Kick-off: vibrating ladybug robot kit

An online hobby brand wants a small robot kit for ages ten and up: a ladybug that shakes itself along a table. It is for home and classroom, and should show how vibration becomes travel, so the working parts must be visible. We plan 30,000 kits a year.

Most returns of such kits come from parts crushed in the parcel and from models that were built wrongly. The kit ships unassembled. The buyer builds it with one small cross-head screwdriver, with no soldering and no liquid glue. A cell put in backwards must do no harm. Cells are changed by hand, without a tool.

Targets, ready to run:
- Size: at most 110 mm long, 85 mm wide and 45 mm high.
- Mass: at most 65 g with its cell.
- Supply: one household 1.5 V cell, bought anywhere. The pack will state 1.5 V, 0.75 W, 7,000 vibrations a minute and two hours of running.
- Travel: head first on a smooth table or floor, at 0.1 m/s or more.
- Steering: the user can set it to run straight or to curve either way, without electronics.
- Walls: when it meets a wall at an angle it should work its way along, not stick.
- An on/off switch within reach from above.
- It still runs after a fall from a 0.75 m table.
- Toy safety to EN 71-1 and EN IEC 62115 for the stated age. Use is indoors and dry.

We assemble sub-units, pack kits and run our own plastics shop and toolroom. Regular suppliers cover turned and cast metal, springs and wire, sheet metal, rubber, printed and cut film, foam, motors, switches, electronics, fasteners and cartons.

## Design

**What the brief asks of the drive**

To creep by shaking, the robot should unload its feet on each turn, so the shaking force has to exceed its weight. At 65 g that weight is 0.64 N. I aim for 1.5 N at 7,000 rpm (117 turns a second). At 0.1 m/s each turn must then carry the body about 0.9 mm. The other load cases are a fall from a table, a child's fingers and a stalled motor.

**1. Making the shake visible**

A pager motor with its weight built in is small but shows nothing. I use a 130-size brushed motor, 1.5 V, with an open flywheel and a screw and nut as the visible weight. About 0.43 g of screw, nut and cup at 6.5 mm gives 2.8 g mm, and 2.8 × 10⁻⁶ kg m × (733 rad/s)² = 1.5 N.

- The weight overhangs the front bearing, which carries about 1.9 N. Friction at 0.15 on the 2 mm shaft takes some 0.36 mN m over both bearings, and lifting the weight takes 0.03. The motor gives 0.5 rated and 2.5 stalled.
- The flywheel is acetal, 24 mm across. Its smooth rim rises 1.05 mm through a window in the back, while screw and nut stay below the surface.

**2. Motor lying down, cell across**

With the motor stood upright, the shaking force would lie flat, with little to lift the feet. So the shaft lies lengthwise, under the plate.

An AA cell weighs about 23 g and would bring the robot to 74 g. An AAA keeps it at 62 g. Laid lengthwise behind the motor, its 54 mm case would make the robot about 128 mm long, so it lies crosswise under the tail.

**3. Three wire legs that push one way**

Bristles would slide well, but a user cannot set them to steer. Four legs rock on an uneven table; three always stand. Each leg is 0.6 mm stainless spring wire, raked 17° toward the tail, so that it gives under the shake and slides the body head first.

- If weight and shake press straight up on one leg: 2.1 N × 9.4 mm / 0.0212 mm³ = 930 MPa at the screw head's edge. Hard-drawn wire yields at roughly 1,300. Wire of 0.5 mm would see 1,610. That is yield alone; the load returns 840,000 times in two hours, so fatigue has to be worked out, and may ask for thicker wire.
- The user bends the front leg about 15° to either side to steer.
- One shape serves all three places, so the buyer cannot mix them up.

**4. One plate carries everything**

The ABS plate is 3 mm thick: a 74.5 mm circle with a head, a nose and two cheeks. Bosses, ribs and posts place most of the parts.

One 2.6 × 8 screw serves nine places. At the legs its blunt tip would stand 4.4 mm out on top, where a child can fall on it, so the plate has a closed dome over each. In the plate alone these screws would grip with three threads; in plate and dome they grip with six. The domes are 6.2 mm high, with a 1.2 mm wall and room for a screw driven home without its leg. The rollers' posts are 2.4 mm high, which puts their screws 6.85 mm over the plate: in step 4 it stands on those and not on the domes.

**5. Holding a shaking motor without rattle**

A rigid clamp would depend on the scatter of two mouldings. Instead a foam pad, 16 × 10 × 2 mm, is squeezed by 30% above the can: 160 mm² × 0.1 MPa = 16 N, ten times the shake when new; what the foam keeps after creep has to be measured. It presses the can into a clear polycarbonate cover, whose ears are screwed solid onto bosses. The cover also shields the flywheel's lower rim from fingers and carpet, with 1 mm of clearance round it. Its front is closed: through an arch of only 11 mm a fingertip could meet the turning screw head.

**6. Eyes that roll along a wall**

Two acetal rollers, 12.3 mm across, turn on screws backed off half a turn and overhang the head's round edge by 2 mm. Alone they would touch a wall first only between 16° and 59° off head-on; closer to head-on the plate's edge would touch, and could stick.

So a third roller, 10 mm across, turns on a nose ahead of the front leg's screw, as there is no room between the eyes. It touches first up to 51° and the eyes from there to 59°; at flatter angles the round body does. An eye can't be fitted on the nose by mistake, because the front leg's dome is in its way.

**7. A cell that stays in, and comes out by hand**

- The shake accelerates the body at 1.5 N / 0.062 kg = 24 m/s², so the cell pulls with 0.3 N. The minus leaf presses with about 2.6 N, and 1.6 N on the shortest cell.
- A reversed cell rests its flat end on two guides, 0.4 mm short of the plus contact.
- A loose lid would get lost. A swinging clear bar clicks into the case's front wall and stays on its pivot. Scoops in both walls let two fingers grip the cell.

**8. Wiring without solder**

One loop runs from the cell through the switch to the motor. The leads come soldered to motor and switch. The buyer twists two bare ends through holes in the terminals' blades and pushes rubber tubing over them. Forks on the plate and clips on the case are 0.1 mm narrower than the 1.3 mm leads and grip them.

**Making, at 30,000 a year**

- Injection moulding: plate, battery case and terminal cover in ABS; motor cover and cell retainer in polycarbonate; flywheel, eyes and nose roller in acetal. Only the case needs a slide. Walls are drafted and hollows open along the mould.
- Wire forming: legs, 90,000 a year.
- Progressive die: plus and outer terminals in brass. The minus leaf is blanked from stainless spring strip and folded. All are nickel plated.
- Kiss-cutting: six black PVC stickers and the foam pad.
- Bought: motor, slide switch with holes 19 mm apart, AAA cell, tubing, heat-shrink sleeves, nine 2.6 × 8 and five 2 × 6 tapping screws, one M2 × 5 screw with lock nut.

**Assembly by the buyer**

1. Apply the stickers; screw on the eyes and the nose roller and back their screws off half a turn.
2. Fit nut and screw to the flywheel and press it onto the shaft until it stops.
3. Screw the switch into its notch, holding the motor wired to it.
4. Turn the plate over; it stands on the rollers' screws and the knob. Stick in the pad, lay in the motor and screw on the cover.
5. Press the motor's white lead into its forks; screw on the legs.
6. Push the terminals into the case and close the minus end with the terminal cover.
7. Screw on the case, twist on the leads and fit the tubing.
8. Insert the cell; fit the retainer and tighten its screw once.

For service, the retainer swings aside by hand. Most other parts come off with the screwdriver or pull off, so a damaged one can be posted alone; motor and switch are wired together and go as a pair.

**Check against the brief**

- Size: met as modelled, 105 × 74.5 × 36 mm of 110 × 85 × 45; 106 long with the rear legs flexed.
- Mass: not shown: the estimate, 62 g with cell, is only 3 g under the limit. A first set must be weighed, and the plate lightened if it is over.
- 1.5 V, 0.75 W, 7,000 a minute: to be tested; 0.5 A × 1.5 V = 0.75 W.
- Two hours: missed by the sum, and still to be tested. 1.1 Ah / 0.5 A = 2.2 h on paper, and a small alkaline cell gives less at this drain: about 0.6 Ah, so 1.2 h. An AA cell would last, but at 74 g or more; may the robot weigh that, or the pack state one hour?
- 0.1 m/s: to be tested; about 1.5 mm a turn would give 0.18 m/s.
- Steering: to be tested. Repeated bending hardens the wire, so the leg is replaceable.
- Walls: to be tested. A wall met exactly head-on presses the nose roller straight back, and only the shaking can then turn the robot aside.
- Visible working parts: met; the flywheel shows from above through the window, the motor only from below through the clear cover.
- Switch from above: met; the knob stands 7.3 mm over the plate.
- No solder or liquid glue: met.
- One screwdriver: to be tested. The recesses of the 2 mm screws are smaller than those of the 2.6 mm ones, and one blade must drive both.
- Cell change by hand: no tool is needed; a child's grip at the scoops is to be tested.
- Reversed cell: met for a flat minus end; a raised one could only run the motor backwards.
- Fall from 0.75 m: to be tested. A head-first fall lands on the nose roller, which stands 1.8 mm ahead of the plate: its screw and post take the first blow, and with them the nose, which is 13 mm wide at its root. The retainer lies off the cell's middle, so a knock can tilt the plus end down; the plus contact is lengthened to follow it. In a fall on its feet the legs bend for good: each yields at 1,300 × 0.0212 / 9.4 = 2.9 N, after some 1.4 mm, and the motor cover lands only after 3.85 mm. The plate needs stops that land sooner.
- Toy safety: to be tested. The points to watch are the three domes, which must still cover the screw tips after a fall, the flywheel in reach of a finger at the window, and 2.1 A at stall with no fuse. A locked motor's heat must be measured, and may call for a resettable fuse.
- Life of legs and motor bearings under the shake: to be tested.
- Parcel: open. The carton isn't designed yet; it must keep loads off the wire legs and the minus leaf.
- Built wrongly: open. Nothing stops the front leg from being screwed on facing forward; the plate needs one more post there.

The model that follows has the AAA cell, and so doesn't reach the two hours. The kit can't be released before you decide on the cell.

design.py (build123d, millimetres) builds the pieces and their assembly, and ends with product, the parts list, where each made piece names the folder of its shop programs. Its other words: bodies: what moves as one, the first standing still; joins: how the copies of a body hold; joints: a tree, each at 0 in the pose drawn; after: joints that move first; holds_by: the pair that keeps a setting, or hand, or load; flexible: thin and springy; stops: copies that meet at the end of a range; rolls: how it runs on the floor; cables: drawn only; order: each copy with the way it comes from, and how far; show: about six seconds of the product at work; comes_out: pulls right out; along: threaded on before the wire is fixed; bends: pressed aside as the other moves; limbs: a latch, tab or flap that bends as part of its piece; yearly: how many are made in a year; spec: the ratings, loads, sizes and flows of such a product; drives: what moves each axis. Part 1 of 2:

FILE: design.py
"""Vibrating ladybug robot: an unbalanced flywheel shakes a flat body along on three raked wire legs.

The head points to -x, the origin lies on the floor under the middle of the round body.
"""
from math import asin, cos, degrees, radians, sin, sqrt, tan

from build123d import *


DRAFT = 1  # degrees, on moulded walls
RIB_DRAFT = 0.6  # on ribs and in narrow rooms
SHUT_OFF = 3  # where the two halves of a mould meet on a wall
WALL = 1.2  # of the small mouldings
ROOT_R = 0.4  # in inside corners
LEAD_IN = 0.3  # chamfer at the mouth of a hole

# Screws
LARGE_D, LARGE_L, LARGE_PITCH, LARGE_HEAD_D, LARGE_HEAD_H = 2.6, 8, 0.9, 5.3, 1.8
MEDIUM_D, MEDIUM_L, MEDIUM_PITCH, MEDIUM_HEAD_D, MEDIUM_HEAD_H = 2, 6, 0.6, 3.4, 1.4
WEIGHT_D, WEIGHT_L, WEIGHT_HEAD_D, WEIGHT_HEAD_H = 2, 5, 4, 1.6  # ISO 7045 M2 x 5, whose tip stands 2.5 pitches past the nut
NUT_FLATS, NUT_H, NUT_INSERT_D, NUT_INSERT_H = 4, 1.9, 3.8, 0.9  # M2 lock nut, 2.8 high with its nylon insert
LARGE_PILOT, LARGE_CLEAR = 2.1, 3
MEDIUM_PILOT, MEDIUM_CLEAR = 1.6, 2.4

# Body plate
PLATE_Z, PLATE_T, PLATE_EDGE_R = 26, 3, 0.4  # PLATE_Z: its underside above the floor
PLATE_TOP = PLATE_Z + PLATE_T
BODY_D = 74.5
HEAD_X, HEAD_D = -39, 31
NOSE_X, NOSE_D = -55.2, 14
CHEEK_X, CHEEK_Y, CHEEK_D = -28.8, 11.5, 22.5
WINDOW_FRONT, WINDOW_REAR, WINDOW_W = -29.5, -22.2, 16.2  # plain and open: only the flywheel's smooth rim rises through it
WINDOW_FLARE_W, WINDOW_LAND = 21.2, 0.5  # flared underneath round the flywheel
RELIEF_R, RELIEF_REAR = 8.7, -19.7  # hollow behind the window, about the motor's axis: the weight's nut and tip pass under it however the shaft is set
NOTCH_X, NOTCH_W = 29, 15.4
COVER_SCREW_X, COVER_SCREW_Y = -9.5, 15.5
COVER_BOSS_D, COVER_BOSS_H = 5.4, 4.3  # so high that the screws' tips stay inside the plate
CASE_X, CASE_POST_Y = 20.3, 15.5
CASE_POST_D, CASE_POST_H = 4.6, 4.5
SWITCH_X, SWITCH_PITCH = 32.6, 19
SWITCH_BOSS_D, SWITCH_BOSS_H = 4.4, 3.2
EYE_X, EYE_Y, EYE_POST_D, EYE_POST_H = -46.2, 8.8, 5, 2.4  # post and plate give two diameters of thread and hide the screw's tip; the nose roller's post is the same
FRONT_LEG_X, REAR_LEG_X, REAR_LEG_Y = -51, 26.8, 20.5
LEG_POST_X, LEG_POST_Y, LEG_POST_D, LEG_POST_H = 3.4, 1.05, 1.3, 1.3  # from the leg's screw
DOME_D, DOME_H = 5, 6.2  # closed domes over the tips of the legs' screws; lower than the rollers' screws, on which the upturned plate stands
CRADLE_X, CRADLE_H, CRADLE_PLAY, CRADLE_INSET = (-14.5, -1.5), 3.2, 0.2, 0.1  # ribs that take the 130 can between them and lead the cover over it
END_STOP_W, END_STOP_H, END_STOP_PLAY, END_STOP_LEAD = 6, 3.6, 0.15, 0.7  # one at each end of the motor
FORKS, FORK_D, FORK_H = ((24.8, -10), (16.2, -7.5)), 1.8, 5.4  # pairs of posts that hold the motor's white lead clear of the battery case

# Foam pad over the motor
PAD_X, PAD_L, PAD_W, PAD_R, PAD_T = -7.5, 16, 10, 1, 2
PAD_SQUEEZE, PAD_PLAY = 0.6, 0.3  # 30%: it presses the can into the saddle with 16 N, and with 10 to 25 N over the mouldings' scatter
MOTOR_GAP = 0.4  # between the can's flat and the plate

# Stickers
FILM_T = 0.1
CENTRE_SPOT_X, CENTRE_SPOT_D = -4.5, 22
LINE_FRONT, LINE_W = -20, 1.5
LARGE_SPOT_X, LARGE_SPOT_Y, LARGE_SPOT_D = 12.5, 21.5, 21
SMALL_SPOT_X, SMALL_SPOT_Y, SMALL_SPOT_D = -19.5, 21, 14.2
PATCH_INSET, PATCH_POST_D = 0.5, 5.6

# Eye and nose rollers
NOSE_ROLLER_X, NOSE_ROLLER_D = -59, 10  # passes the front leg's dome by 0.5
EYE_D, EYE_T, EYE_EDGE_R, EYE_HUB_D, EYE_H, EYE_BORE = 12.3, 1.2, 0.3, 6, 2.2, 2.85
EYE_PLAY = LARGE_PITCH / 2  # as the kit is built, the screw is backed off half a turn; the thread that it formed grips it with some 20 N mm, and a wall drags the roller with 0.2

# Legs
WIRE_D, LOOP_R, LOOP_SWEEP, KNEE_R = 0.6, 1.75, 290, 1.2  # radii on the wire's centre line
SHORT_ARM, RAKE = 4.8, 17
LEG_FLEX, STEER = 3, 15  # degrees that a leg gives under the shaking, and that the front leg is bent to either side
LOOP_NECK = sqrt((LOOP_R + KNEE_R) ** 2 - KNEE_R**2)  # from a loop's centre to where the straight wire begins
NECK_BEND = 90 - degrees(asin(KNEE_R / (LOOP_R + KNEE_R)))
KNEE_SETBACK = KNEE_R * tan(radians(90 - RAKE) / 2)
LONG_ARM = (PLATE_Z - WIRE_D - LOOP_R) / cos(radians(RAKE))  # from the knee to the foot's centre

# Motor, frame size 130
MOTOR_D, MOTOR_FLATS, MOTOR_L, MOTOR_CAP_L, CAN_T = 20.1, 15.1, 25, 5, 0.5
SHAFT_D, SHAFT_OUT, SHAFT_L, BEARING_BORE = 2, 10, 38, 2.04
FRONT_BOSS_D, FRONT_BOSS_H, REAR_BOSS_D, REAR_BOSS_H = 6.15, 1.7, 10, 2.3
BLOCK_W, BLOCK_H, TAG_OUT = 8.5, 1.4, 2.2  # terminal block and its solder tags
TAG_BACK, MOTOR_TAG_W, MOTOR_TAG_T = 1.5, 2, 0.3  # TAG_BACK: from the cap's rear face
REAR_FLAT, TAB_W, TAB_L = 4, 2, 3  # REAR_FLAT: from the can's flat to that of the rear boss; two tabs hold the cap
ARMATURE_D, ARMATURE_L, ARMATURE_FRONT, AIR_GAP, POLES = 12.6, 9, 5.5, 0.4, 3
SHOE_T, SHOE_GAP, POLE_W, COMMUTATOR_D = 1, 2, 1.6, 4
WINDING_W, WINDING_H, WINDING_OVER, MAGNET_W = 4.6, 3, 2, 11.6  # windings and magnets stand WINDING_OVER past the stack
BRUSH_T, BRUSH_W, BRUSH_L, END_FLOAT = 0.2, 1.6, 8.5, 0.2
DENT_BACK, DENT_D, DENT_DEPTH = 6, 1.6, 0.4  # a dent in each flank of the can sets a magnet
MOTOR_X = -17.5  # the can's front
AXIS_DEPTH = MOTOR_FLATS / 2 + MOTOR_GAP  # under the plate
AXIS_Z = PLATE_Z - AXIS_DEPTH

# Flywheel
FLYWHEEL_X, FLYWHEEL_D, FLYWHEEL_T, FLYWHEEL_EDGE_R = -27, 24, 1.6, 0.3  # FLYWHEEL_X: its front face
FLYWHEEL_HOLE_R, FLYWHEEL_HOLES = 9.3, (2, 1)
HUB_D, HUB_L, HUB_BORE, HUB_RIBS, HUB_RIB_W = 5, 5, 2.3, 3, 0.4
HUB_GRIP = 0.1  # the 2 mm shaft crushes each rib of the bore by so much
HUB_FLOOR = FLYWHEEL_X - MOTOR_X + SHAFT_OUT  # the shaft's end stops here, which sets the flywheel in its window
SPOKE_T, SPOKE_END = 1, 9.5
WEIGHT_R = 6.5  # 2.8 g mm of unbalance; screw and nut stay 2.4 under the plate's top, their round cup 1.1
NUT_SEAT, NUT_CUP_D, NUT_CUP_H, NUT_PLAY = 1.2, 6.6, 1.3, 0.15

# Motor cover, about the motor's axis
COVER_RIM = AXIS_DEPTH - 0.2  # never reaches the plate
SADDLE_R, SADDLE_REAR = MOTOR_D / 2, 2  # the 130 can seats on its round flanks, and so has no side play
SADDLE_ROOF = MOTOR_FLATS / 2 + 0.2  # clear of the can's flat
HOOD_R, HOOD_FRONT, HOOD_REAR, HOOD_EDGE_R = 13, -30, -20.9, 1.2  # inside of the clear hood round the flywheel
VENT_X, VENT_D, VENT_SINK_D, VENT_SINK_H = (-13.5, -4), 4, 6.2, 0.7
BOX_W, BOX_ROOF, BOX_SKIRT, BOX_WALL = 17.6, -10.2, -5.3, 1.5  # room over the motor's terminals
EAR_W, EAR_T, EAR_ROOT_R = COVER_BOSS_D + 0.2, 1.7, 1  # each ear sits over a boss of the plate
EAR_SEAT = AXIS_DEPTH - COVER_BOSS_H - EAR_T  # screwed down solid on the boss: the cover bears only the pad's force
CROSS_WALL, LIP_W, COVER_PLAY = 1.4, 6.8, 0.5  # a wall in front and a lip behind pass the motor, which the plate's end stops place
MOTOR_REAR = MOTOR_X + MOTOR_L + COVER_PLAY

# AAA cell (IEC LR03) and battery case, about the cell's axis
CELL_D, CELL_L, PIP_D, PIP_H = 10.3, 44.3, 3.7, 1.2
CELL_Z, CELL_LIFT = 13.5, 6  # CELL_LIFT: drawn out so far, it leaves the leaf's grip and lies free in the fingers
CASE_L, CASE_W, CASE_END_WALL = 54, 13.3, 1.4
CASE_FLOOR, CASE_LOW = 5.4, -6  # inside of the floor; lower edge of the ends
CASE_TOP = CASE_FLOOR + WALL
TROUGH_W = 10.8  # takes the largest AAA, 10.5 across
SIDE_LOW = -3.7  # lower edge of the side walls
SCOOP_Y, SCOOP_L, SCOOP_RUN, SCOOP_LOW = -15.2, 11, 1.8, 2  # finger cut-outs near the plus end, beside the motor and past the cell's middle
CORNER_W, CORNER_H = 2, 2.4  # the ends' lower rear corner is cut off
FOOT_D, FOOT_POCKET_D = 6.4, 4  # sinks the screw heads clear of the cell
FOOT_TOP = PLATE_Z - CASE_POST_H - CELL_Z
SLOT_W, SLOT_T, GUIDE_T, GUIDE_GAP, SLIT_W = 6.4, 0.95, 1.2, 4.8, 1.5  # terminal slots
SLOT_RELIEF = 0.2  # behind the inner terminals, so that the cell presses them on the outer ones and not on the case
SLOT_PLAY = 0.05  # on the cell's side of each terminal, at the slot's narrow end
STOP_TRAVEL, STOP_LOW = 0.5, -1  # two ribs stop the cell 0.3 past the longest AAA; they and the guides end above the leaf's wide fold
SLOT_BACK = CASE_L / 2 - CASE_END_WALL
TROUGH_END = SLOT_BACK - SLOT_T - GUIDE_T
LUG_FRONT, LUG_REAR, LUG_LEAN, LUG_R = -7.5, -3, 2.5, 1.6
LUG_HOLE_X, LUG_HOLE_Z, LUG_HOLE_D = -5.1, -4, 1.4
LUG_GROOVE_Y, LUG_GROOVE_W, LUG_GROOVE_DEPTH, LUG_GROOVE_LOW = -25.3, 1.2, 2.2, -2.4
END_HOLE_X, END_HOLE_Z, END_HOLE_D = 1.7, 1.8, 1
END_SEAM_X, END_SEAM_Z, END_SEAM_W, END_SEAM_H, END_SEAM_DEPTH = 0.3, 1.4, 0.5, 3.4, 0.3
CORING_X, CORING_Y, CORING_D, CORING_LOW = 4.9, 25.2, 1.4, (2.6, 0.6)  # lightens two corners
CAP_SCREW_X, CAP_SCREW_Y, CAP_BOSS_D = 6.8, 24.2, 4.6
CLIP_X, CLIP_Y, CLIP_LEAD_Z = 8.5, (16.5, -6), -2.6  # a notched rib on the front wall and one on the rear wall each grip a lead

# Cell retainer: a bar that stays on its pivot, latches on the front wall and swings aside for a new cell
RETAINER_X, RETAINER_Y, RETAINER_SEAT = 9, 9.5, -5.2  # its upper face passes the largest AAA, lying on the case's floor, by 0.1
RETAINER_W, RETAINER_T, RETAINER_TIP, RETAINER_TAIL, RETAINER_SWING = 4.9, 1.3, -7.4, 10, 90
RETAINER_HUB_D, RETAINER_HUB_H = 6.8, 0.9  # the hub stands on the bar, toward the case
PIVOT_SEAT = RETAINER_SEAT + RETAINER_HUB_H
PIVOT_BOSS_D, PIVOT_CORE_D, PIVOT_CORE_LOW = 6.2, 3.6, 2.2
SPIGOT_D, SPIGOT_BORE, SPIGOT_PLAY, SPIGOT_END_PLAY = 4.3, 2.45, 0.2, 0.1  # the screw only scores the spigot's bore, and is tightened once, on its end
LATCH_PRESS, LATCH_PLAY = 0.5, 0.1  # the notch springs the bar's tip down so far, and is so much wider at either side
LATCH_TOOTH, LATCH_LAND, LATCH_RAMP = 0.5, 0.6, 3  # a side push of about 5 N clicks the tip over the tooth
LATCH_STOP_L, LATCH_STOP_LOW = 2.4, -7  # a lug on the front wall stops the bar shut
TAIL_STOP_NEAR, TAIL_STOP_FAR = 3.6, 11.5  # from the pivot: the rear wall is drawn down along the whole tail, and stops it open

# Terminal cover
CAP_FRONT, CAP_W = -4.3, CASE_L - 2 * CAP_SCREW_Y

BLADE_T, BLADE_R, BLADE_W, BLADE_Z, BLADE_TIP = 0.5, 0.6, 4.4, -1.8, 31
BLADE_HOLE_D, BLADE_HOLE_BACK, BLADE_CHAMFER = 1.4, 1.7, 1.1
BLADE_TOE = 0.8  # its leg reaches this far past the inner terminal, into a groove of its own
LAND_W, LAND_FRONT = 7, -1.6  # the leg widens to a land, so that pip and leaf press the inner terminals flat on it
TOOTH_Z, TOOTH_L, TOOTH_H, TOOTH_BITE = 2.2, 1.4, 0.4, 0.2  # two teeth on the leg's end dig into the groove and seat the blade on the slit's front wall
TERMINAL_PLAY = 0.15  # at either edge in the slots
CONTACT_T, CONTACT_CHAMFER = 0.3, 0.5
BARB_Z, BARB_L, BARB_BITE = 3.2, 1.4, 0.1  # a barb on each edge of an inner terminal digs so far into the slot's wall
BUMP_W, BUMP_L, BUMP_Z, BUMP_H = 2, 4, -1, 0.85  # its flat top runs on toward the floor, so that the pip of the thinnest AAA (9.8) stays on it as the cell tilts over the retainer
HOOK_W, HOOK_R, HOOK_L, HOOK_NECK = 2.4, 0.4, 1.5, 0.8  # the plus terminal is pushed home by its bent edge
HOOK_Z = BLADE_Z - LAND_W / 2 - HOOK_R
BLADE_FRONT, TOOTH_TIP = -SLOT_W / 2, SLOT_W / 2 + BLADE_TOE + TOOTH_BITE
LEAF_T, LEAF_W, LEAF_NECK, LEAF_ROOT, FOLD_Z = 0.15, 6.1, 3, 0, -4.4  # LEAF_W at the fold, tapering to LEAF_NECK at the nose and where it leaves the plate
FOLD_R, FOLD, NOSE_R, NOSE, NOSE_TAIL = 1.2, 160, 1, 45, 1.2
LEAF_FREE = 22  # degrees that the leaf stands out further without a cell: 1.3 mm and 1.6 N on the shortest AAA (43.3), 2.8 N on the longest, 940 MPa at the stop ribs
CONTACT_BACK = SLOT_BACK - BLADE_T  # the inner terminals lie on the outer ones
PIP_Y = -(CONTACT_BACK - CONTACT_T - BUMP_H)
LEAF_REACH = CONTACT_BACK - (PIP_Y + CELL_L)  # the leaf's height as the cell presses it
LEAF_L = (LEAF_REACH - LEAF_T - (FOLD_R + LEAF_T / 2) * (1 - cos(radians(FOLD))) - (NOSE_R + LEAF_T / 2) * (1 + cos(radians(FOLD)))) / sin(radians(FOLD))
SLEEVE_Y, SLEEVE_L, SLEEVE_WALL, SLEEVE_BULGE, SLEEVE_GRIP = 27.1, 2.2, 0.6, 0.9, 0.06

# Slide switch, about the middle of its flange's underside
FLANGE_L, FLANGE_W, FLANGE_T = 23.4, 5.4, 0.6
FRAME_L, FRAME_W, FRAME_DEPTH = 15, 6.8, 7
KNOB_L, KNOB_W, KNOB_H, KNOB_CROWN, KNOB_RIBS, KNOB_TRAVEL = 5, 4.2, 7.3, 0.9, 5, 3.2
KNOB_GROOVE = 0.45
SLIDER_L, SLIDER_W, SLIDER_H, SLIDER_PLAY = 10, 5.2, 3, 0.1
TAG_PITCH, TAG_W, TAG_T, TAG_L = 4.6, 2, 0.4, 4
SHRINK_L, SHRINK_PAST, SHRINK_WALL = 4.5, 1, 0.35
TAG_END = PLATE_TOP - FRAME_DEPTH - TAG_L

# Leads
LEAD_D, CORE_D, LEAD_GRIP = 1.3, 0.5, 0.1  # CORE_D: the bare strands; forks and clips are LEAD_GRIP narrower than a lead
LEAD_BEND = 3.3 * LEAD_D
BLADE_X, BLADE_LEAD_Y = CASE_X + BLADE_FRONT, CASE_L / 2 + LEAD_D / 2 + 0.1  # a blade's front face; a lead on the case's end
MOTOR_TAG = (MOTOR_X + MOTOR_L - TAG_BACK, (BLOCK_W + TAG_OUT) / 2, AXIS_Z - MOTOR_FLATS / 2 - BLOCK_H)

UP = (Align.CENTER, Align.CENTER, Align.MIN)
DOWN = (Align.CENTER, Align.CENTER, Align.MAX)
LEG_SCREWS = [(FRONT_LEG_X, 0), (REAR_LEG_X, -REAR_LEG_Y), (REAR_LEG_X, REAR_LEG_Y)]
ROLLERS = [(EYE_X, -EYE_Y), (EYE_X, EYE_Y), (NOSE_ROLLER_X, 0)]


def pair(x, y):
    """A place on the left side and its twin on the right."""
    return [(x, -y), (x, y)]


def lean(height, angle=DRAFT):
    return height * tan(radians(angle))


def post(d, height, angle=DRAFT):
    """A drafted round post, d across at its root on z = 0; a negative height hangs down."""
    way = Plane.XY if height > 0 else Plane.XY.rotated((180, 0, 0))
    return Solid.make_cone(d / 2, d / 2 - lean(abs(height), angle), abs(height), way)


def boss(d, height, lead_in=0):
    """A drafted boss that hangs under z = 0, with a radius at its root."""
    with BuildPart() as part:
        with BuildSketch(Plane.XZ) as side:
            Polygon((0, -height), (d / 2 - lean(height), -height), (d / 2, 0), (d / 2 + 2 * ROOT_R, 0), (d / 2 + 2 * ROOT_R, ROOT_R), (0, ROOT_R), align=None)
            fillet(side.vertices().sort_by_distance((d / 2, 0, 0))[0], ROOT_R)
            if lead_in:
                chamfer(side.vertices().sort_by_distance((d / 2, -height, 0))[0], lead_in)
        revolve(axis=Axis.Z)
    return part.part


def mouth(d, way):
    """The lead-in of a hole of diameter d that starts on z = 0 and runs up (1) or down (-1)."""
    return post(d + 2 * LEAD_IN, way * 2 * LEAD_IN, 45)


def block(x0, x1, y0, y1, root, tip, angle=RIB_DRAFT):
    """A drafted block with these edges at the height root, narrowing toward the height tip; a negative angle widens it."""
    with BuildPart() as part:
        for z, less in ((root, 0), (tip, lean(abs(tip - root), angle))):
            with BuildSketch(Plane.XY.offset(z)):
                with Locations(((x0 + x1) / 2, (y0 + y1) / 2)):
                    Rectangle(abs(x1 - x0) - 2 * less, abs(y1 - y0) - 2 * less)
        loft(ruled=True)
    return part.part


def ladybug_outline(inset=0):
    with BuildSketch() as outline:
        Circle(BODY_D / 2 - inset)
        with Locations((HEAD_X, 0)):
            Circle(HEAD_D / 2 - inset)
        with Locations((NOSE_X, 0)):
            Circle(NOSE_D / 2 - inset)
        with Locations(*pair(CHEEK_X, CHEEK_Y)):
            Circle(CHEEK_D / 2 - inset)
    return outline.sketch


def plate_hollows():
    """Open to the underside: the flywheel's flared window, the relief behind it and the recess for the foam pad."""
    with BuildPart() as hollows:
        with BuildSketch(Plane.YZ.offset(WINDOW_FRONT)):
            side = [(WINDOW_FLARE_W / 2, 0), (WINDOW_W / 2, PLATE_T - WINDOW_LAND), (WINDOW_W / 2, PLATE_T)]
            Polygon(*side, *[(-y, z) for y, z in reversed(side)], align=None)
        extrude(amount=WINDOW_REAR - WINDOW_FRONT)
        with BuildSketch(Plane.YZ.offset(WINDOW_REAR)):
            with Locations((0, -AXIS_DEPTH)):
                Circle(RELIEF_R)
            Rectangle(WINDOW_W, PLATE_T, align=(Align.CENTER, Align.MIN), mode=Mode.INTERSECT)
        extrude(amount=RELIEF_REAR - WINDOW_REAR)
        with BuildSketch():
            with Locations((PAD_X, 0)):
                RectangleRounded(PAD_L + 2 * PAD_PLAY, PAD_W + 2 * PAD_PLAY, PAD_R)
        extrude(amount=PAD_T - PAD_SQUEEZE - MOTOR_GAP, taper=DRAFT)
    return hollows.part


def motor_seat():
    """Under z = 0: two pairs of cradle ribs and an end stop at each end of the motor, all with lead-ins."""
    with BuildPart() as seat:
        for x in CRADLE_X:
            add(block(x - WALL / 2, x + WALL / 2, CRADLE_INSET - SADDLE_R, SADDLE_R - CRADLE_INSET, 0, -CRADLE_H))
        chamfer(seat.edges().filter_by(Axis.X).group_by(Axis.Z)[0], LEAD_IN)
        with Locations((MOTOR_X, 0, -AXIS_DEPTH)):
            Cylinder(MOTOR_D / 2 + CRADLE_PLAY, 2 * MOTOR_L, rotation=(0, 90, 0), mode=Mode.SUBTRACT)
        for face, way in ((MOTOR_X - END_STOP_PLAY, -1), (MOTOR_X + MOTOR_L + END_STOP_PLAY, 1)):
            stop = block(face, face + way * CROSS_WALL, -END_STOP_W / 2, END_STOP_W / 2, 0, -END_STOP_H)
            add(stop.chamfer(END_STOP_LEAD, None, [stop.edges().group_by(Axis.Z)[0].sort_by(Axis.X, reverse=way < 0)[0]]))
    return seat.part


def make_body_plate():
    """Underside on z = 0."""
    with BuildPart() as plate:
        extrude(ladybug_outline(), amount=PLATE_T, taper=DRAFT)
        fillet(plate.faces().sort_by(Axis.Z)[-1].edges(), PLATE_EDGE_R)
        for places, d, height, lead_in in (
            (pair(COVER_SCREW_X, COVER_SCREW_Y), COVER_BOSS_D, COVER_BOSS_H, LEAD_IN),
            (pair(CASE_X, CASE_POST_Y), CASE_POST_D, CASE_POST_H, 0),
            (pair(SWITCH_X, SWITCH_PITCH / 2), SWITCH_BOSS_D, SWITCH_BOSS_H, 0),
        ):
            with Locations(*places):
                add(boss(d, height, lead_in))
        add(motor_seat())
        with Locations(*FORKS):
            with Locations(*pair(0, (FORK_D + LEAD_D - LEAD_GRIP) / 2 - lean(FORK_H / 2, RIB_DRAFT))):
                fork_post = post(FORK_D, -FORK_H, RIB_DRAFT)
                add(fork_post.chamfer(LEAD_IN, None, [fork_post.edges().sort_by(Axis.Z)[0]]))
        with Locations(*LEG_SCREWS):
            with Locations(*pair(LEG_POST_X, LEG_POST_Y)):
                add(post(LEG_POST_D, -LEG_POST_H))
        with Locations(*[(x, y, PLATE_T) for x, y in ROLLERS]):
            add(post(EYE_POST_D, EYE_POST_H))
        with Locations(*[(x, y, PLATE_T) for x, y in LEG_SCREWS]):
            dome = post(DOME_D, DOME_H)
            add(dome.fillet(WALL, [dome.edges().sort_by(Axis.Z)[-1]]))
        add(plate_hollows(), mode=Mode.SUBTRACT)
        with Locations((NOTCH_X, 0)):
            Box(BODY_D, NOTCH_W, 4 * PLATE_T, align=(Align.MIN, Align.CENTER, Align.CENTER), mode=Mode.SUBTRACT)
        with Locations(*LEG_SCREWS):  # blind: the screws grip in plate and dome, and even one driven without its leg stays inside
            add(post(LARGE_PILOT, PLATE_T + DOME_H - WALL, RIB_DRAFT), mode=Mode.SUBTRACT)
            add(mouth(LARGE_PILOT, 1), mode=Mode.SUBTRACT)
        for places, d, start, way in (  # pilot holes, drafted both ways from the parting and chamfered where the screw enters
            (pair(COVER_SCREW_X, COVER_SCREW_Y), LARGE_PILOT, -COVER_BOSS_H, 1),
            (pair(CASE_X, CASE_POST_Y), MEDIUM_PILOT, -CASE_POST_H, 1),
            (ROLLERS, LARGE_PILOT, PLATE_T + EYE_POST_H, -1),
            (pair(SWITCH_X, SWITCH_PITCH / 2), MEDIUM_PILOT, PLATE_T, -1),
        ):
            with Locations(*places):
                for depth in (2 * PLATE_T, -2 * PLATE_T):
                    add(post(d, depth, -RIB_DRAFT), mode=Mode.SUBTRACT)
                with Locations((0, 0, start)):
                    add(mouth(d, way), mode=Mode.SUBTRACT)
    return plate.part


def head_sticker_outline():
    with BuildSketch() as patch:
        add(ladybug_outline(PATCH_INSET))
        with Locations((WINDOW_FRONT, 0)):
            Rectangle(BODY_D, BODY_D, align=(Align.MAX, Align.CENTER), mode=Mode.INTERSECT)
        for x, y in (*pair(EYE_X, EYE_Y), (FRONT_LEG_X, 0)):  # slots from the edge, to lay it round the rollers' posts and the front leg's dome
            SlotCenterPoint((2 * x - HEAD_X, 2 * y), (x, y), PATCH_POST_D, mode=Mode.SUBTRACT)
    return patch.sketch


def centre_sticker_outline():
    with BuildSketch() as spot:
        Circle(CENTRE_SPOT_D / 2)
        with Locations((LINE_FRONT - CENTRE_SPOT_X, 0)):
            Rectangle(NOTCH_X - LINE_FRONT, LINE_W, align=(Align.MIN, Align.CENTER))
    return spot.sketch


def make_head_sticker():
    with BuildPart() as sticker:
        extrude(head_sticker_outline(), amount=FILM_T)
    return sticker.part


def make_centre_sticker():
    with BuildPart() as sticker:
        extrude(centre_sticker_outline(), amount=FILM_T)
    return sticker.part


def make_large_sticker():
    with BuildPart() as sticker:
        Cylinder(LARGE_SPOT_D / 2, FILM_T, align=UP)
    return sticker.part


def make_small_sticker():
    with BuildPart() as sticker:
        Cylinder(SMALL_SPOT_D / 2, FILM_T, align=UP)
    return sticker.part


def motor_pad_outline():
    with BuildSketch() as pad:
        RectangleRounded(PAD_L, PAD_W, PAD_R)
    return pad.sketch


def make_motor_pad():
    """Closed-cell foam at its free thickness; the adhesive face is on top."""
    with BuildPart() as pad:
        extrude(motor_pad_outline(), amount=PAD_T)
    return pad.part


def roller(d):
    """The same either way up; middle plane on z = 0."""
    with BuildPart() as part:
        Cylinder(d / 2, EYE_T)
        fillet(part.edges().filter_by(GeomType.CIRCLE), EYE_EDGE_R)
        Cylinder(EYE_HUB_D / 2, EYE_H)
        fillet(part.edges(Select.NEW), EYE_EDGE_R)
        Hole(EYE_BORE / 2)
    return part.part


def make_eye_roller():
    return roller(EYE_D)


def make_nose_roller():
    return roller(NOSE_ROLLER_D)


def make_leg():
    """The screw's axis is z; the eye lies under z = 0, the arms run toward the tail."""
    with BuildPart() as leg:
        with BuildLine(Plane.XY.offset(-WIRE_D / 2)) as upper:
            short_arm = Line((SHORT_ARM - KNEE_SETBACK, 0), (LOOP_NECK, 0))
            neck = JernArc(short_arm @ 1, short_arm % 1, KNEE_R, -NECK_BEND)
            JernArc(neck @ 1, neck % 1, LOOP_R, LOOP_SWEEP)
        with BuildLine() as lower:
            knee = JernArc((SHORT_ARM - KNEE_SETBACK, -WIRE_D / 2), (1, 0), KNEE_R, RAKE - 90)
            long_arm = Line(knee @ 1, knee @ 1 + (knee % 1) * (LONG_ARM - KNEE_SETBACK - LOOP_NECK))
            ankle = JernArc(long_arm @ 1, long_arm % 1, KNEE_R, -NECK_BEND)
            JernArc(ankle @ 1, ankle % 1, LOOP_R, LOOP_SWEEP)
        path = Wire([*upper.edges(), *(Plane.XZ * edge for edge in lower.edges())])
        with BuildSketch(Plane(path @ 0, z_dir=path % 0)):
            Circle(WIRE_D / 2)
        sweep(path=path)
    return leg.part


def make_flywheel():
    """Front face on z = 0, hub toward -z, the weight on +x."""
    with BuildPart() as wheel:
        add(post(FLYWHEEL_D, -FLYWHEEL_T))
        fillet(wheel.edges().filter_by(GeomType.CIRCLE), FLYWHEEL_EDGE_R)
        with Locations((0, 0, -FLYWHEEL_T)):
            add(boss(HUB_D, HUB_L - FLYWHEEL_T))
        with BuildSketch(Plane.XZ) as spoke:
            Polygon((-SPOKE_END, -FLYWHEEL_T), (-HUB_D / 2 + LEAD_IN, LEAD_IN - HUB_L), (HUB_D / 2 - LEAD_IN, LEAD_IN - HUB_L), (SPOKE_END, -FLYWHEEL_T), align=None)
        spokes = extrude(amount=SPOKE_T / 2, both=True, mode=Mode.PRIVATE)
        for angle in (45, 135):
            add(spokes, rotation=(0, 0, angle))
        add(post(HUB_D, HUB_FLOOR + WALL))
        with Locations((WEIGHT_R, 0, -FLYWHEEL_T)):  # round cup, whose hexagon keeps the nut from turning
            add(post(NUT_CUP_D, -NUT_CUP_H))
        with BuildSketch(Plane.XY.offset(-NUT_SEAT)):
            with Locations((WEIGHT_R, 0)):
                RegularPolygon((NUT_FLATS + NUT_PLAY) / 2, 6, major_radius=False, rotation=30)
        extrude(amount=NUT_SEAT - FLYWHEEL_T - NUT_CUP_H, mode=Mode.SUBTRACT)
        with BuildSketch(Plane.XY.offset(HUB_FLOOR)):
            Circle(HUB_BORE / 2)
            with PolarLocations(0, HUB_RIBS):
                Rectangle(HUB_BORE, HUB_RIB_W, align=(Align.MIN, Align.CENTER), mode=Mode.SUBTRACT)
            Circle(SHAFT_D / 2 - HUB_GRIP)
        extrude(amount=-HUB_FLOOR - HUB_L, mode=Mode.SUBTRACT)
        with Locations((0, 0, -HUB_L)):
            add(mouth(HUB_BORE, 1), mode=Mode.SUBTRACT)
        for place, d in (((WEIGHT_R, 0), WEIGHT_D + 0.2), ((0, FLYWHEEL_HOLE_R), FLYWHEEL_HOLES[0]), ((0, -FLYWHEEL_HOLE_R), FLYWHEEL_HOLES[1])):
            with Locations(place):
                Hole(d / 2)
    return wheel.part


def tunnel(radius, front, rear, roof=None, ends=(DRAFT, DRAFT), sides=DRAFT, rim=COVER_RIM):
    """A U section about the x axis, open side up, from front to rear on the axis; sides and ends spread toward the rim."""
    y, z = radius * cos(radians(sides)), -radius * sin(radians(sides))
    low = -(roof or radius + 1)
    with BuildPart() as part:
        with BuildSketch(Plane.YZ.offset(front - 2)):
            with BuildLine():
                Polyline((y, z), (y + lean(rim - z, sides), rim), (-y - lean(rim - z, sides), rim), (-y, z))
                ThreePointArc((-y, z), (0, -radius), (y, z))
            make_face()
        extrude(amount=rear - front + 4)
        with BuildSketch(Plane.XZ):
            Polygon(*[(front - lean(h, ends[0]), h) for h in (rim + 1, low)], *[(rear + lean(h, ends[1]), h) for h in (low, rim + 1)], align=None)
        extrude(amount=2 * radius, both=True, mode=Mode.INTERSECT)
    return part.part


def hood(radius, front, rear, edge):
    """The round part of the cover, with its edges rounded."""
    with BuildPart() as part:
        add(tunnel(radius, front, rear, ends=(RIB_DRAFT, RIB_DRAFT)))
        fillet([e for e in part.edges() if e.center().Z < COVER_RIM - 1 and e.bounding_box().size.X < 1], edge)
    return part.part


def ears(width, low, rim=COVER_RIM):
    """One drafted bar across both screws of the cover."""
    with BuildPart() as part:
        with BuildSketch(Plane.XY.offset(low)):
            with Locations((COVER_SCREW_X, 0)):
                SlotCenterToCenter(2 * COVER_SCREW_Y, width, rotation=90)
        extrude(amount=rim - low, taper=-DRAFT)
    return part.part


def terminal_box(half_w, front, rear, roof, edge):
    """A block under the motor's end cap that spreads toward its skirt."""
    with BuildPart() as part:
        with BuildSketch(Plane.YZ.offset(front - 2)):
            Polygon((-half_w, BOX_SKIRT), (-half_w + lean(BOX_SKIRT - roof, SHUT_OFF), roof), (half_w - lean(BOX_SKIRT - roof, SHUT_OFF), roof), (half_w, BOX_SKIRT), align=None)
        extrude(amount=rear - front + 4)
        fillet(part.edges().filter_by(Axis.X).group_by(Axis.Z)[0], edge)
        add(block(front, rear, -2 * half_w, 2 * half_w, BOX_SKIRT, roof, SHUT_OFF), mode=Mode.INTERSECT)
    return part.part


def cover_rooms():
    """All that is hollow in the motor cover, open toward the plate."""
    with BuildPart() as rooms:
        add(tunnel(SADDLE_R, MOTOR_X - COVER_PLAY, SADDLE_REAR + 1, SADDLE_ROOF))
        add(tunnel(FRONT_BOSS_D / 2 + LEAD_IN, HOOD_REAR, MOTOR_X + 1))
        add(tunnel(SADDLE_R, HOOD_REAR - 1, MOTOR_X - COVER_PLAY - CROSS_WALL, SADDLE_ROOF))
        add(hood(HOOD_R, HOOD_FRONT, HOOD_REAR, ROOT_R))
        add(ears(EAR_W, EAR_SEAT + EAR_T))
        add(terminal_box(BOX_W / 2, SADDLE_REAR, MOTOR_REAR + lean(BOX_SKIRT - BOX_ROOF, SHUT_OFF), BOX_ROOF, ROOT_R))
        for side in (-1, 1):  # the leads leave on both sides of the lip behind the motor
            add(block(SADDLE_REAR + 1, MOTOR_REAR + 2 * WALL, side * LIP_W / 2, side * (BOX_W / 2 - WALL / 2), BOX_SKIRT, BOX_ROOF, SHUT_OFF))
        with BuildSketch(Plane.XZ):  # behind the saddle the end cap lies open
            Polygon((SADDLE_REAR, BOX_SKIRT), (MOTOR_REAR + 4 * WALL, BOX_SKIRT), (MOTOR_REAR + 4 * WALL + 1, COVER_RIM), (SADDLE_REAR - lean(COVER_RIM - BOX_SKIRT, SHUT_OFF), COVER_RIM), align=None)
        extrude(amount=BODY_D, both=True)
    return rooms.part


def make_motor_cover():
    """The motor's axis is x; the rim is toward +z."""
    with BuildPart() as cover:
        add(hood(HOOD_R + WALL, HOOD_FRONT - WALL, HOOD_REAR + WALL, HOOD_EDGE_R))
        add(tunnel(SADDLE_R + WALL, HOOD_REAR, SADDLE_REAR + 1, SADDLE_ROOF + WALL))
        add(terminal_box(BOX_W / 2 + BOX_WALL, SADDLE_REAR - WALL, MOTOR_REAR + BOX_WALL, BOX_ROOF - WALL, ROOT_R + WALL))
        add(ears(EAR_W + 2 * WALL, EAR_SEAT))
        fillet(cover.edges(Select.NEW).filter_by(lambda edge: edge.center().Z < COVER_RIM - 1), EAR_ROOT_R)
        add(cover_rooms(), mode=Mode.SUBTRACT)
        with Locations(*[(x, y, EAR_SEAT) for x, y in pair(COVER_SCREW_X, COVER_SCREW_Y)]):
            Cylinder(LARGE_CLEAR / 2, EAR_T, align=UP, mode=Mode.SUBTRACT)
        with Locations(*[(x, 0, -SADDLE_ROOF - WALL) for x in VENT_X]):
            Cylinder(VENT_D / 2, WALL, align=UP, mode=Mode.SUBTRACT)
            Cone(VENT_SINK_D / 2, VENT_D / 2, VENT_SINK_H, align=UP, mode=Mode.SUBTRACT)
    return cover.part


def lug_slope():
    """What lies in front of the plus end's lug, whose face leans back toward the floor."""
    with BuildPart() as slope:
        with BuildSketch(Plane.XZ.offset(TROUGH_END - 1)):
            Polygon((LUG_FRONT - 3, CASE_LOW), (LUG_FRONT + lean(CASE_TOP - CASE_LOW, LUG_LEAN), CASE_LOW), (LUG_FRONT, CASE_TOP), (LUG_FRONT - 3, CASE_TOP), align=None)
        extrude(amount=CASE_L / 2)
    return slope.part


def case_corings():
    """Open to the top: the groove in the plus end's lug, a blind hole in two corners and one in the retainer's boss."""
    with BuildPart() as corings:
        add(block(LUG_FRONT - 2, LUG_FRONT + LUG_GROOVE_DEPTH, LUG_GROOVE_Y - LUG_GROOVE_W / 2, LUG_GROOVE_Y + LUG_GROOVE_W / 2, CASE_TOP, LUG_GROOVE_LOW))
        add(lug_slope(), mode=Mode.SUBTRACT)
        for way, low in zip((-1, 1), CORING_LOW):
            with Locations((-way * CORING_X, way * CORING_Y, CASE_TOP)):
                add(post(CORING_D, low - CASE_TOP))
        with Locations((RETAINER_X, RETAINER_Y, CASE_TOP)):
            add(post(PIVOT_CORE_D, PIVOT_CORE_LOW - CASE_TOP))
    return corings.part


def retainer_catches():
    """The side walls drawn down beside the retainer: in front a ramp, tooth, notch and stop for its tip, behind a stop for its tail."""
    near, far = (RETAINER_Y + way * (RETAINER_W / 2 + LATCH_PLAY) for way in (-1, 1))
    notch = RETAINER_SEAT - LATCH_PRESS
    tooth, crest = notch - LATCH_TOOTH, near - LATCH_TOOTH
    with BuildPart() as catches:
        with BuildSketch(Plane.YZ.offset(-CASE_W / 2)):
            ramp = crest - LATCH_LAND - LATCH_RAMP
            Polygon((ramp - LEAD_IN, SIDE_LOW), (ramp, RETAINER_SEAT + LEAD_IN), (crest - LATCH_LAND, tooth), (crest, tooth), (near, notch), (far, notch), (far, LATCH_STOP_LOW),
                    (far + LATCH_STOP_L, LATCH_STOP_LOW), (far + LATCH_STOP_L + LEAD_IN, SIDE_LOW), align=None)
        extrude(amount=CASE_W / 2, dir=(1, 0, 0))
        add(block(0, CASE_W, RETAINER_Y + TAIL_STOP_NEAR, RETAINER_Y + TAIL_STOP_FAR, SIDE_LOW, LATCH_STOP_LOW))
        add(block(0, CASE_W, RETAINER_Y + RETAINER_TAIL, CAP_SCREW_Y - CAP_BOSS_D / 4, SIDE_LOW, CASE_LOW))  # ties that stop to the terminal cover's boss
        add(block(-CASE_W / 2, CASE_W / 2, -CASE_L / 2, CASE_L / 2, CASE_TOP, LATCH_STOP_LOW), mode=Mode.INTERSECT)
    return catches.part


def lead_clip(way, y):
    """A rib on the front (-1) or rear (1) wall, with a notch that is open toward the floor."""
    half, low = (LEAD_D - LEAD_GRIP) / 2, CLIP_LEAD_Z - 1.5 * LEAD_D
    with BuildPart() as clip:
        add(block(way * (CASE_W - WALL) / 2, way * (CLIP_X + half + WALL), y - WALL / 2, y + WALL / 2, CASE_TOP, low))
        with BuildSketch(Plane.XZ.offset(-y)):
            with Locations((way * CLIP_X, 0)):
                side = [(half, CLIP_LEAD_Z + LEAD_D / 2), (half, low + LEAD_IN), (half + LEAD_IN, low)]
                Polygon(*[(-x, z) for x, z in side], *reversed(side), align=None)
        extrude(amount=WALL, both=True, mode=Mode.SUBTRACT)
    return clip.part


def case_end_marks():
    """The two holes and the seam in the plus end, all drawn along -y."""
    with BuildPart() as marks:
        with Locations(Plane.XZ.offset(CASE_L / 2)):
            with Locations((LUG_HOLE_X, LUG_HOLE_Z)):
                Cylinder(LUG_HOLE_D / 2, 2 * LUG_HOLE_D, align=DOWN)
            with Locations((END_HOLE_X, END_HOLE_Z)):
                Cylinder(END_HOLE_D / 2, CASE_END_WALL, align=DOWN)
            with Locations((END_SEAM_X, END_SEAM_Z)):
                Box(END_SEAM_W, END_SEAM_H, END_SEAM_DEPTH, align=DOWN)
    return marks.part


def make_battery_case():
    """The cell's axis is y, plus toward -y; the trough is open toward -z."""
    end = CASE_L / 2
    with BuildPart() as case:
        add(block(-CASE_W / 2, CASE_W / 2, -end, end, CASE_TOP, CASE_LOW))
        with BuildSketch(Plane.YZ):  # the side walls are lower than the ends, and scooped for the fingers
            near, far, wall_end = SCOOP_Y - SCOOP_L / 2, SCOOP_Y + SCOOP_L / 2, TROUGH_END - WALL
            Polygon((near - SCOOP_RUN - 0.2, CASE_LOW), (wall_end + 0.2, CASE_LOW), (wall_end, SIDE_LOW), (far + SCOOP_RUN, SIDE_LOW), (far, SCOOP_LOW), (near, SCOOP_LOW), (near - SCOOP_RUN, SIDE_LOW), align=None)
        extrude(amount=CASE_W, both=True, mode=Mode.SUBTRACT)
        with BuildSketch(Plane.XZ):
            Polygon((CASE_W / 2 - CORNER_W, CASE_LOW), (CASE_W / 2, CASE_LOW), (CASE_W / 2, CASE_LOW + CORNER_H), align=None)
        extrude(amount=end, both=True, mode=Mode.SUBTRACT)
        with Locations((-SLOT_W / 2, -TROUGH_END + 2 * WALL, SIDE_LOW)):  # at the plus end the rounded lug forms the corner
            Box(CASE_W, CASE_W, CASE_W, align=Align.MAX, mode=Mode.SUBTRACT)
        add(retainer_catches())
        for way, y in zip((-1, 1), CLIP_Y):
            add(lead_clip(way, y))
        with Locations(*[(x, y, CASE_TOP) for x, y in pair(0, CASE_POST_Y)]):
            add(post(FOOT_D, FOOT_TOP - CASE_TOP))
        trough = block(-TROUGH_W / 2, TROUGH_W / 2, -TROUGH_END, TROUGH_END, CASE_FLOOR, LATCH_STOP_LOW, -RIB_DRAFT)
        add(trough.fillet(2 * ROOT_R, trough.edges().group_by(Axis.Z)[-1].filter_by(Axis.Y)), mode=Mode.SUBTRACT)
        plus_lug = block(LUG_FRONT, LUG_REAR, -end, -TROUGH_END, CASE_TOP, CASE_LOW) - lug_slope()
        add(plus_lug.fillet(LUG_R, plus_lug.edges().filter_by(Axis.Y).group_by(Axis.Z)[0]))
        with Locations((CAP_SCREW_X, CAP_SCREW_Y, CASE_TOP)):
            add(post(CAP_BOSS_D, CASE_LOW - CASE_TOP, RIB_DRAFT))
        with Locations((RETAINER_X, RETAINER_Y, CASE_TOP)):
            add(post(PIVOT_BOSS_D, PIVOT_SEAT - CASE_TOP, RIB_DRAFT))
        spigot_l = RETAINER_HUB_H + RETAINER_T + SPIGOT_END_PLAY
        with Locations((RETAINER_X, RETAINER_Y, PIVOT_SEAT)):
            Cylinder(SPIGOT_D / 2, spigot_l, align=DOWN)
            Cylinder(SPIGOT_BORE / 2, spigot_l, align=DOWN, mode=Mode.SUBTRACT)
        for way, strip in ((-1, CONTACT_T), (1, LEAF_T)):
            for x0, x1, y0, y1, top in (
                (-SLOT_W / 2, SLOT_W / 2, CONTACT_BACK - strip - SLOT_PLAY, CONTACT_BACK + SLOT_RELIEF, CASE_FLOOR),  # slot of the inner terminal
                (-SLOT_W / 2, SLOT_W / 2 + BLADE_TOE, CONTACT_BACK - SLOT_PLAY, SLOT_BACK, BLADE_Z + LAND_W / 2),  # recess of the outer one
                (-SLOT_W / 2, SLIT_W - SLOT_W / 2, CONTACT_BACK, end + 1, BLADE_Z + BLADE_W / 2),  # slit for its blade
                (-GUIDE_GAP / 2, GUIDE_GAP / 2, TROUGH_END - 1, CONTACT_BACK, CASE_FLOOR),  # pip or leaf passes between the guides; a reversed cell makes no contact
            ):
                add(block(x0, x1, way * y0, way * y1, top, CASE_LOW, -RIB_DRAFT), mode=Mode.SUBTRACT)
        add(block(-SLOT_W / 2 - TERMINAL_PLAY, SLOT_W / 2 + TERMINAL_PLAY, TROUGH_END - 1, CONTACT_BACK, STOP_LOW, CASE_LOW, -RIB_DRAFT), mode=Mode.SUBTRACT)  # room for the leaf's fold
        for way in (-1, 1):  # stops for the cell, on both sides of the leaf
            add(block(way * GUIDE_GAP / 2, way * (GUIDE_GAP / 2 + WALL), PIP_Y + CELL_L + STOP_TRAVEL, TROUGH_END + GUIDE_T / 2, CASE_FLOOR, STOP_LOW))
        add(block(-SLOT_W / 2 + SLIT_W / 2, HOOK_W / 2 + 0.2, -end - 1, -CONTACT_BACK, HOOK_Z + 0.1, CASE_LOW, -RIB_DRAFT), mode=Mode.SUBTRACT)  # notch for the plus terminal's bent edge
        add(case_corings(), mode=Mode.SUBTRACT)
        add(case_end_marks(), mode=Mode.SUBTRACT)
        with Locations(*[(x, y, CASE_FLOOR) for x, y in pair(0, CASE_POST_Y)]):
            Cylinder(FOOT_POCKET_D / 2, FOOT_TOP - WALL - CASE_FLOOR, align=UP, mode=Mode.SUBTRACT)
            Hole(MEDIUM_CLEAR / 2)
        for place, d in (((RETAINER_X, RETAINER_Y, PIVOT_SEAT), LARGE_PILOT), ((CAP_SCREW_X, CAP_SCREW_Y, CASE_LOW), MEDIUM_PILOT)):
            with Locations(place):
                add(post(d, CASE_TOP - CASE_LOW + 1, RIB_DRAFT), mode=Mode.SUBTRACT)
                add(mouth(d, 1), mode=Mode.SUBTRACT)
    return case.part


def make_cell_retainer():
    """Its pivot is z; the bar lies under z = 0 and points to -x, the tail to +x."""
    with BuildPart() as retainer:
        with BuildSketch() as outline:
            with Locations((RETAINER_TIP - RETAINER_X, 0)):
                RectangleRounded(RETAINER_X - RETAINER_TIP + RETAINER_TAIL, RETAINER_W, WALL / 2, align=(Align.MIN, Align.CENTER))
            Circle(RETAINER_HUB_D / 2)
            fillet(outline.vertices().sort_by_distance((0, 0, 0))[:4], 2 * ROOT_R)
        extrude(amount=-RETAINER_T)
        Cylinder(RETAINER_HUB_D / 2, RETAINER_HUB_H, align=UP)
        Hole((SPIGOT_D + SPIGOT_PLAY) / 2)
        with Locations((0, 0, RETAINER_HUB_H)):
            add(mouth(SPIGOT_D + SPIGOT_PLAY, -1), mode=Mode.SUBTRACT)
    return retainer.part


def make_terminal_cover():
    """Keeps fingers off the leaf's thin fold; seats on z = 0, with the case's x and y."""
    with BuildPart() as cap:
        with BuildSketch():
            with Locations((CAP_SCREW_X, CAP_SCREW_Y)):
                Rectangle(CAP_SCREW_X - CAP_FRONT, CAP_W, align=(Align.MAX, Align.CENTER))
                Circle(CAP_W / 2)
            fillet(vertices().group_by(Axis.X)[0], WALL / 2)
        extrude(amount=-WALL)
        add(block(TERMINAL_PLAY - SLOT_W / 2, SLIT_W - SLOT_W / 2 - TERMINAL_PLAY, CONTACT_BACK + SLOT_RELIEF, CASE_L / 2, 0, BLADE_Z - BLADE_W / 2 - CASE_LOW - SLOT_RELIEF))  # tab in the blade's slit, against swivelling
        with Locations((CAP_SCREW_X, CAP_SCREW_Y)):
            Hole(MEDIUM_CLEAR / 2)
    return cap.part

def land_edge():
    """Half of an outer terminal's land as (x, z): from the foot of a tooth round the chamfered corner to the narrow strip."""
    rear, half = TOOTH_TIP - TOOTH_H, LAND_W / 2
    tooth = [(rear, TOOTH_Z - TOOTH_L / 2), (TOOTH_TIP, TOOTH_Z), (rear, TOOTH_Z + TOOTH_L / 2)]
    return [*tooth, (rear - CONTACT_CHAMFER, half), (LAND_FRONT, half), (LAND_FRONT, BLADE_W / 2)]


def make_outer_terminal():
    """Its leg lies under y = 0, across the slot; the blade points to +y."""
    front, tip = BLADE_FRONT, BLADE_TIP - SLOT_BACK
    with BuildPart() as terminal:
        with BuildSketch() as section:
            Polygon((LAND_FRONT, 0), (front + BLADE_T, 0), (front + BLADE_T, tip), (front, tip), (front, -BLADE_T), (LAND_FRONT, -BLADE_T), align=None)
            fillet(section.vertices().sort_by_distance((front, -BLADE_T, 0))[0], BLADE_R + BLADE_T)
            fillet(section.vertices().sort_by_distance((front + BLADE_T, 0, 0))[0], BLADE_R)
        extrude(amount=BLADE_W / 2, both=True)
        chamfer(terminal.edges().filter_by(Axis.X).group_by(Axis.Y)[-1], BLADE_CHAMFER)
        with BuildSketch(Plane.XZ):
            Polygon(*land_edge(), *[(x, -z) for x, z in reversed(land_edge())], align=None)
        extrude(amount=BLADE_T)
        with Locations(Location((front, tip - BLADE_HOLE_BACK, 0), (0, 90, 0))):
            Hole(BLADE_HOLE_D / 2)
    return terminal.part


def contact_edge(low):
    """One edge of an inner terminal from the top down to low, chamfered where it enters the slot, and barbed."""
    half = SLOT_W / 2 - TERMINAL_PLAY
    barb = [(half, BARB_Z + BARB_L), (SLOT_W / 2 + lean(CASE_FLOOR - BARB_Z, RIB_DRAFT) + BARB_BITE, BARB_Z), (half, BARB_Z)]
    return [(half - CONTACT_CHAMFER, CASE_FLOOR), (half, CASE_FLOOR - CONTACT_CHAMFER), *barb, (half, low)]


def contact_plate(edge):
    """The part of an inner terminal that stands in the slot, up to the case's floor."""
    with BuildSketch() as plate:
        Polygon(*reversed(edge), *[(-x, y) for x, y in edge], align=None)
    return plate.sketch


def make_plus_terminal():
    """Its back lies on z = 0; the oblong bump faces the cell, whose axis is z; the edge at -y is bent back."""
    with BuildPart() as terminal:
        with BuildSketch(Plane.YZ) as section:
            Polygon((0, 0), (0, CONTACT_T), (HOOK_Z - CONTACT_T, CONTACT_T), (HOOK_Z - CONTACT_T, -HOOK_L), (HOOK_Z, -HOOK_L), (HOOK_Z, 0), align=None)
            fillet(section.vertices().sort_by_distance((HOOK_Z - CONTACT_T, CONTACT_T, 0))[0], HOOK_R + CONTACT_T)
            fillet(section.vertices().sort_by_distance((HOOK_Z, 0, 0))[0], HOOK_R)
        extrude(amount=HOOK_W / 2, both=True)
        extrude(contact_plate(contact_edge(HOOK_Z + HOOK_NECK)), amount=CONTACT_T)
        for z, mode in ((CONTACT_T, Mode.ADD), (0, Mode.SUBTRACT)):
            with BuildSketch(Plane.XY.offset(z)):
                with Locations((0, BUMP_Z)):
                    SlotOverall(BUMP_L + 2 * BUMP_H, BUMP_W + 2 * BUMP_H, rotation=90)
            extrude(amount=BUMP_H, taper=45, mode=mode)
    return terminal.part


def make_minus_terminal():
    """Its back lies on z = 0; the leaf is folded up from the end at -y and presses on the cell."""
    with BuildPart() as terminal:
        with BuildSketch(Plane.YZ):
            with BuildLine():
                tips = []
                for z in (0, LEAF_T):  # the strip's two faces
                    back = Line((0, z), (FOLD_Z, z))
                    fold = JernArc(back @ 1, back % 1, FOLD_R + LEAF_T - z, -FOLD)
                    leaf = Line(fold @ 1, fold @ 1 + (fold % 1) * LEAF_L)
                    nose = JernArc(leaf @ 1, leaf % 1, NOSE_R + LEAF_T - z, -NOSE)
                    tips.append(Line(nose @ 1, nose @ 1 + (nose % 1) * NOSE_TAIL) @ 1)
                Line(*tips)
                Line((0, 0), (0, LEAF_T))
            make_face()
        extrude(amount=LEAF_W / 2, both=True)
        for frame, length in ((Plane((0, FOLD_Z, 0)), LEAF_ROOT - FOLD_Z), (Plane((0, (leaf @ 0).X, (leaf @ 0).Y), x_dir=(1, 0, 0), z_dir=(0, -(leaf % 0).Y, (leaf % 0).X)), LEAF_L)):
            with BuildSketch(frame):  # back and leaf taper away from the fold
                Polygon((LEAF_W / 2, 0), (LEAF_W / 2, 2 * length), (LEAF_NECK / 2, 2 * length), (LEAF_NECK / 2, length), align=None)
                mirror(about=Plane.YZ)
            extrude(amount=FOLD_R, both=True, mode=Mode.SUBTRACT)
        extrude(contact_plate(contact_edge(LEAF_ROOT)), amount=LEAF_T)
    return terminal.part


def make_tubing():
    """Rubber tube as it sits, stretched over a blade; along z."""
    with BuildPart() as tube:
        with BuildSketch():
            SlotOverall(BLADE_W + 2 * SLEEVE_WALL, BLADE_T + 2 * SLEEVE_WALL + SLEEVE_BULGE)
            Rectangle(BLADE_W, BLADE_T - SLEEVE_GRIP, mode=Mode.SUBTRACT)
        extrude(amount=SLEEVE_L)
        Box(LEAD_D + 0.2, BLADE_W, LEAD_D + 0.1, align=(Align.CENTER, Align.MIN, Align.MIN), mode=Mode.SUBTRACT)  # lifted where the lead goes under it
        Box(CORE_D + 0.2, BLADE_T + 2 * CORE_D + 0.2, SLEEVE_L, align=UP, mode=Mode.SUBTRACT)  # and over the bare strands
    return tube.part


def make_tag_sleeve():
    """Heat-shrink sleeve over a soldered tag of the switch; the tag ends on z = 0, the lead leaves toward -z."""
    with BuildPart() as sleeve:
        with BuildSketch(Plane.XY.offset(-SHRINK_PAST)):
            SlotOverall(TAG_W + 2 * SHRINK_WALL, LEAD_D + 2 * SHRINK_WALL)
        extrude(amount=SHRINK_L)
        Box(TAG_W, TAG_T - SLEEVE_GRIP, SHRINK_L, align=UP, mode=Mode.SUBTRACT)
        Cylinder(LEAD_D / 2 + 0.05, SHRINK_PAST, align=DOWN, mode=Mode.SUBTRACT)
    return sleeve.part


def can_section(less=0):
    with BuildSketch() as section:
        Circle(MOTOR_D / 2 - less)
        Rectangle(MOTOR_D, MOTOR_FLATS - 2 * less, mode=Mode.INTERSECT)
    return section.sketch


def make_motor_can():
    """Drawn can with its front bearing, two magnets and two tabs; front on z = 0."""
    length = MOTOR_L - MOTOR_CAP_L
    with BuildPart() as can:
        extrude(can_section(), amount=-length)
        fillet(can.faces().sort_by(Axis.Z)[-1].edges(), CAN_T)
        extrude(Pos(0, 0, -CAN_T) * can_section(CAN_T), amount=-length, mode=Mode.SUBTRACT)
        Cylinder(FRONT_BOSS_D / 2, FRONT_BOSS_H, align=UP)
        with BuildSketch(Plane.XY.offset(WINDING_OVER - ARMATURE_FRONT)):
            Circle(MOTOR_D / 2 - CAN_T / 2)
            Circle(ARMATURE_D / 2 + AIR_GAP, mode=Mode.SUBTRACT)
            Rectangle(MOTOR_D, MAGNET_W, mode=Mode.INTERSECT)
        extrude(amount=-ARMATURE_L - 2 * WINDING_OVER)
        with Locations((0, 0, -length)):
            with PolarLocations(MOTOR_D / 2 - 0.7 * CAN_T, 2):
                Box(CAN_T, TAB_W, TAB_L, align=DOWN)
        with Locations(*[Plane.YZ.offset(way * MOTOR_D / 2) for way in (-1, 1)]):
            with Locations((0, -DENT_BACK)):
                Cylinder(DENT_D / 2, 2 * DENT_DEPTH, mode=Mode.SUBTRACT)
        Hole(BEARING_BORE / 2)
    return can.part


def make_motor_cap():
    """Plastic end cap with the rear bearing, two leaf brushes and two solder tags; same origin as the can."""
    front = MOTOR_CAP_L - MOTOR_L
    with BuildPart() as cap:
        extrude(Pos(0, 0, front) * can_section(), amount=-MOTOR_CAP_L)
        fillet(cap.faces().sort_by(Axis.Z)[0].edges(), CAN_T)
        extrude(Pos(0, 0, front) * can_section(WALL), amount=WALL - MOTOR_CAP_L, mode=Mode.SUBTRACT)
        with BuildSketch(Plane.XY.offset(-MOTOR_L)):
            Circle(REAR_BOSS_D / 2)
            with Locations((0, REAR_FLAT - MOTOR_FLATS / 2)):
                Rectangle(REAR_BOSS_D, REAR_BOSS_D, align=(Align.CENTER, Align.MAX), mode=Mode.SUBTRACT)
        extrude(amount=-REAR_BOSS_H)
        with Locations((0, MOTOR_FLATS / 2, -MOTOR_L)):
            Box(BLOCK_W, 2 * BLOCK_H, MOTOR_CAP_L, align=UP)
            with Locations((0, BLOCK_H - MOTOR_TAG_T, TAG_BACK)):
                Box(BLOCK_W + 2 * TAG_OUT, MOTOR_TAG_T, MOTOR_TAG_W, align=UP)
            with Locations((0, -BLOCK_H / 2 - BRUSH_L / 2, TAG_BACK)):
                with GridLocations(COMMUTATOR_D + BRUSH_T, 0, 2, 1):
                    Box(BRUSH_T, BRUSH_L, BRUSH_W, align=UP)
        with Locations((0, 0, front)):
            with PolarLocations(MOTOR_D / 2, 2):  # grooves for the can's tabs
                Box(2.4 * CAN_T, TAB_W, MOTOR_CAP_L, align=DOWN, mode=Mode.SUBTRACT)
        Hole(BEARING_BORE / 2)
    return cap.part
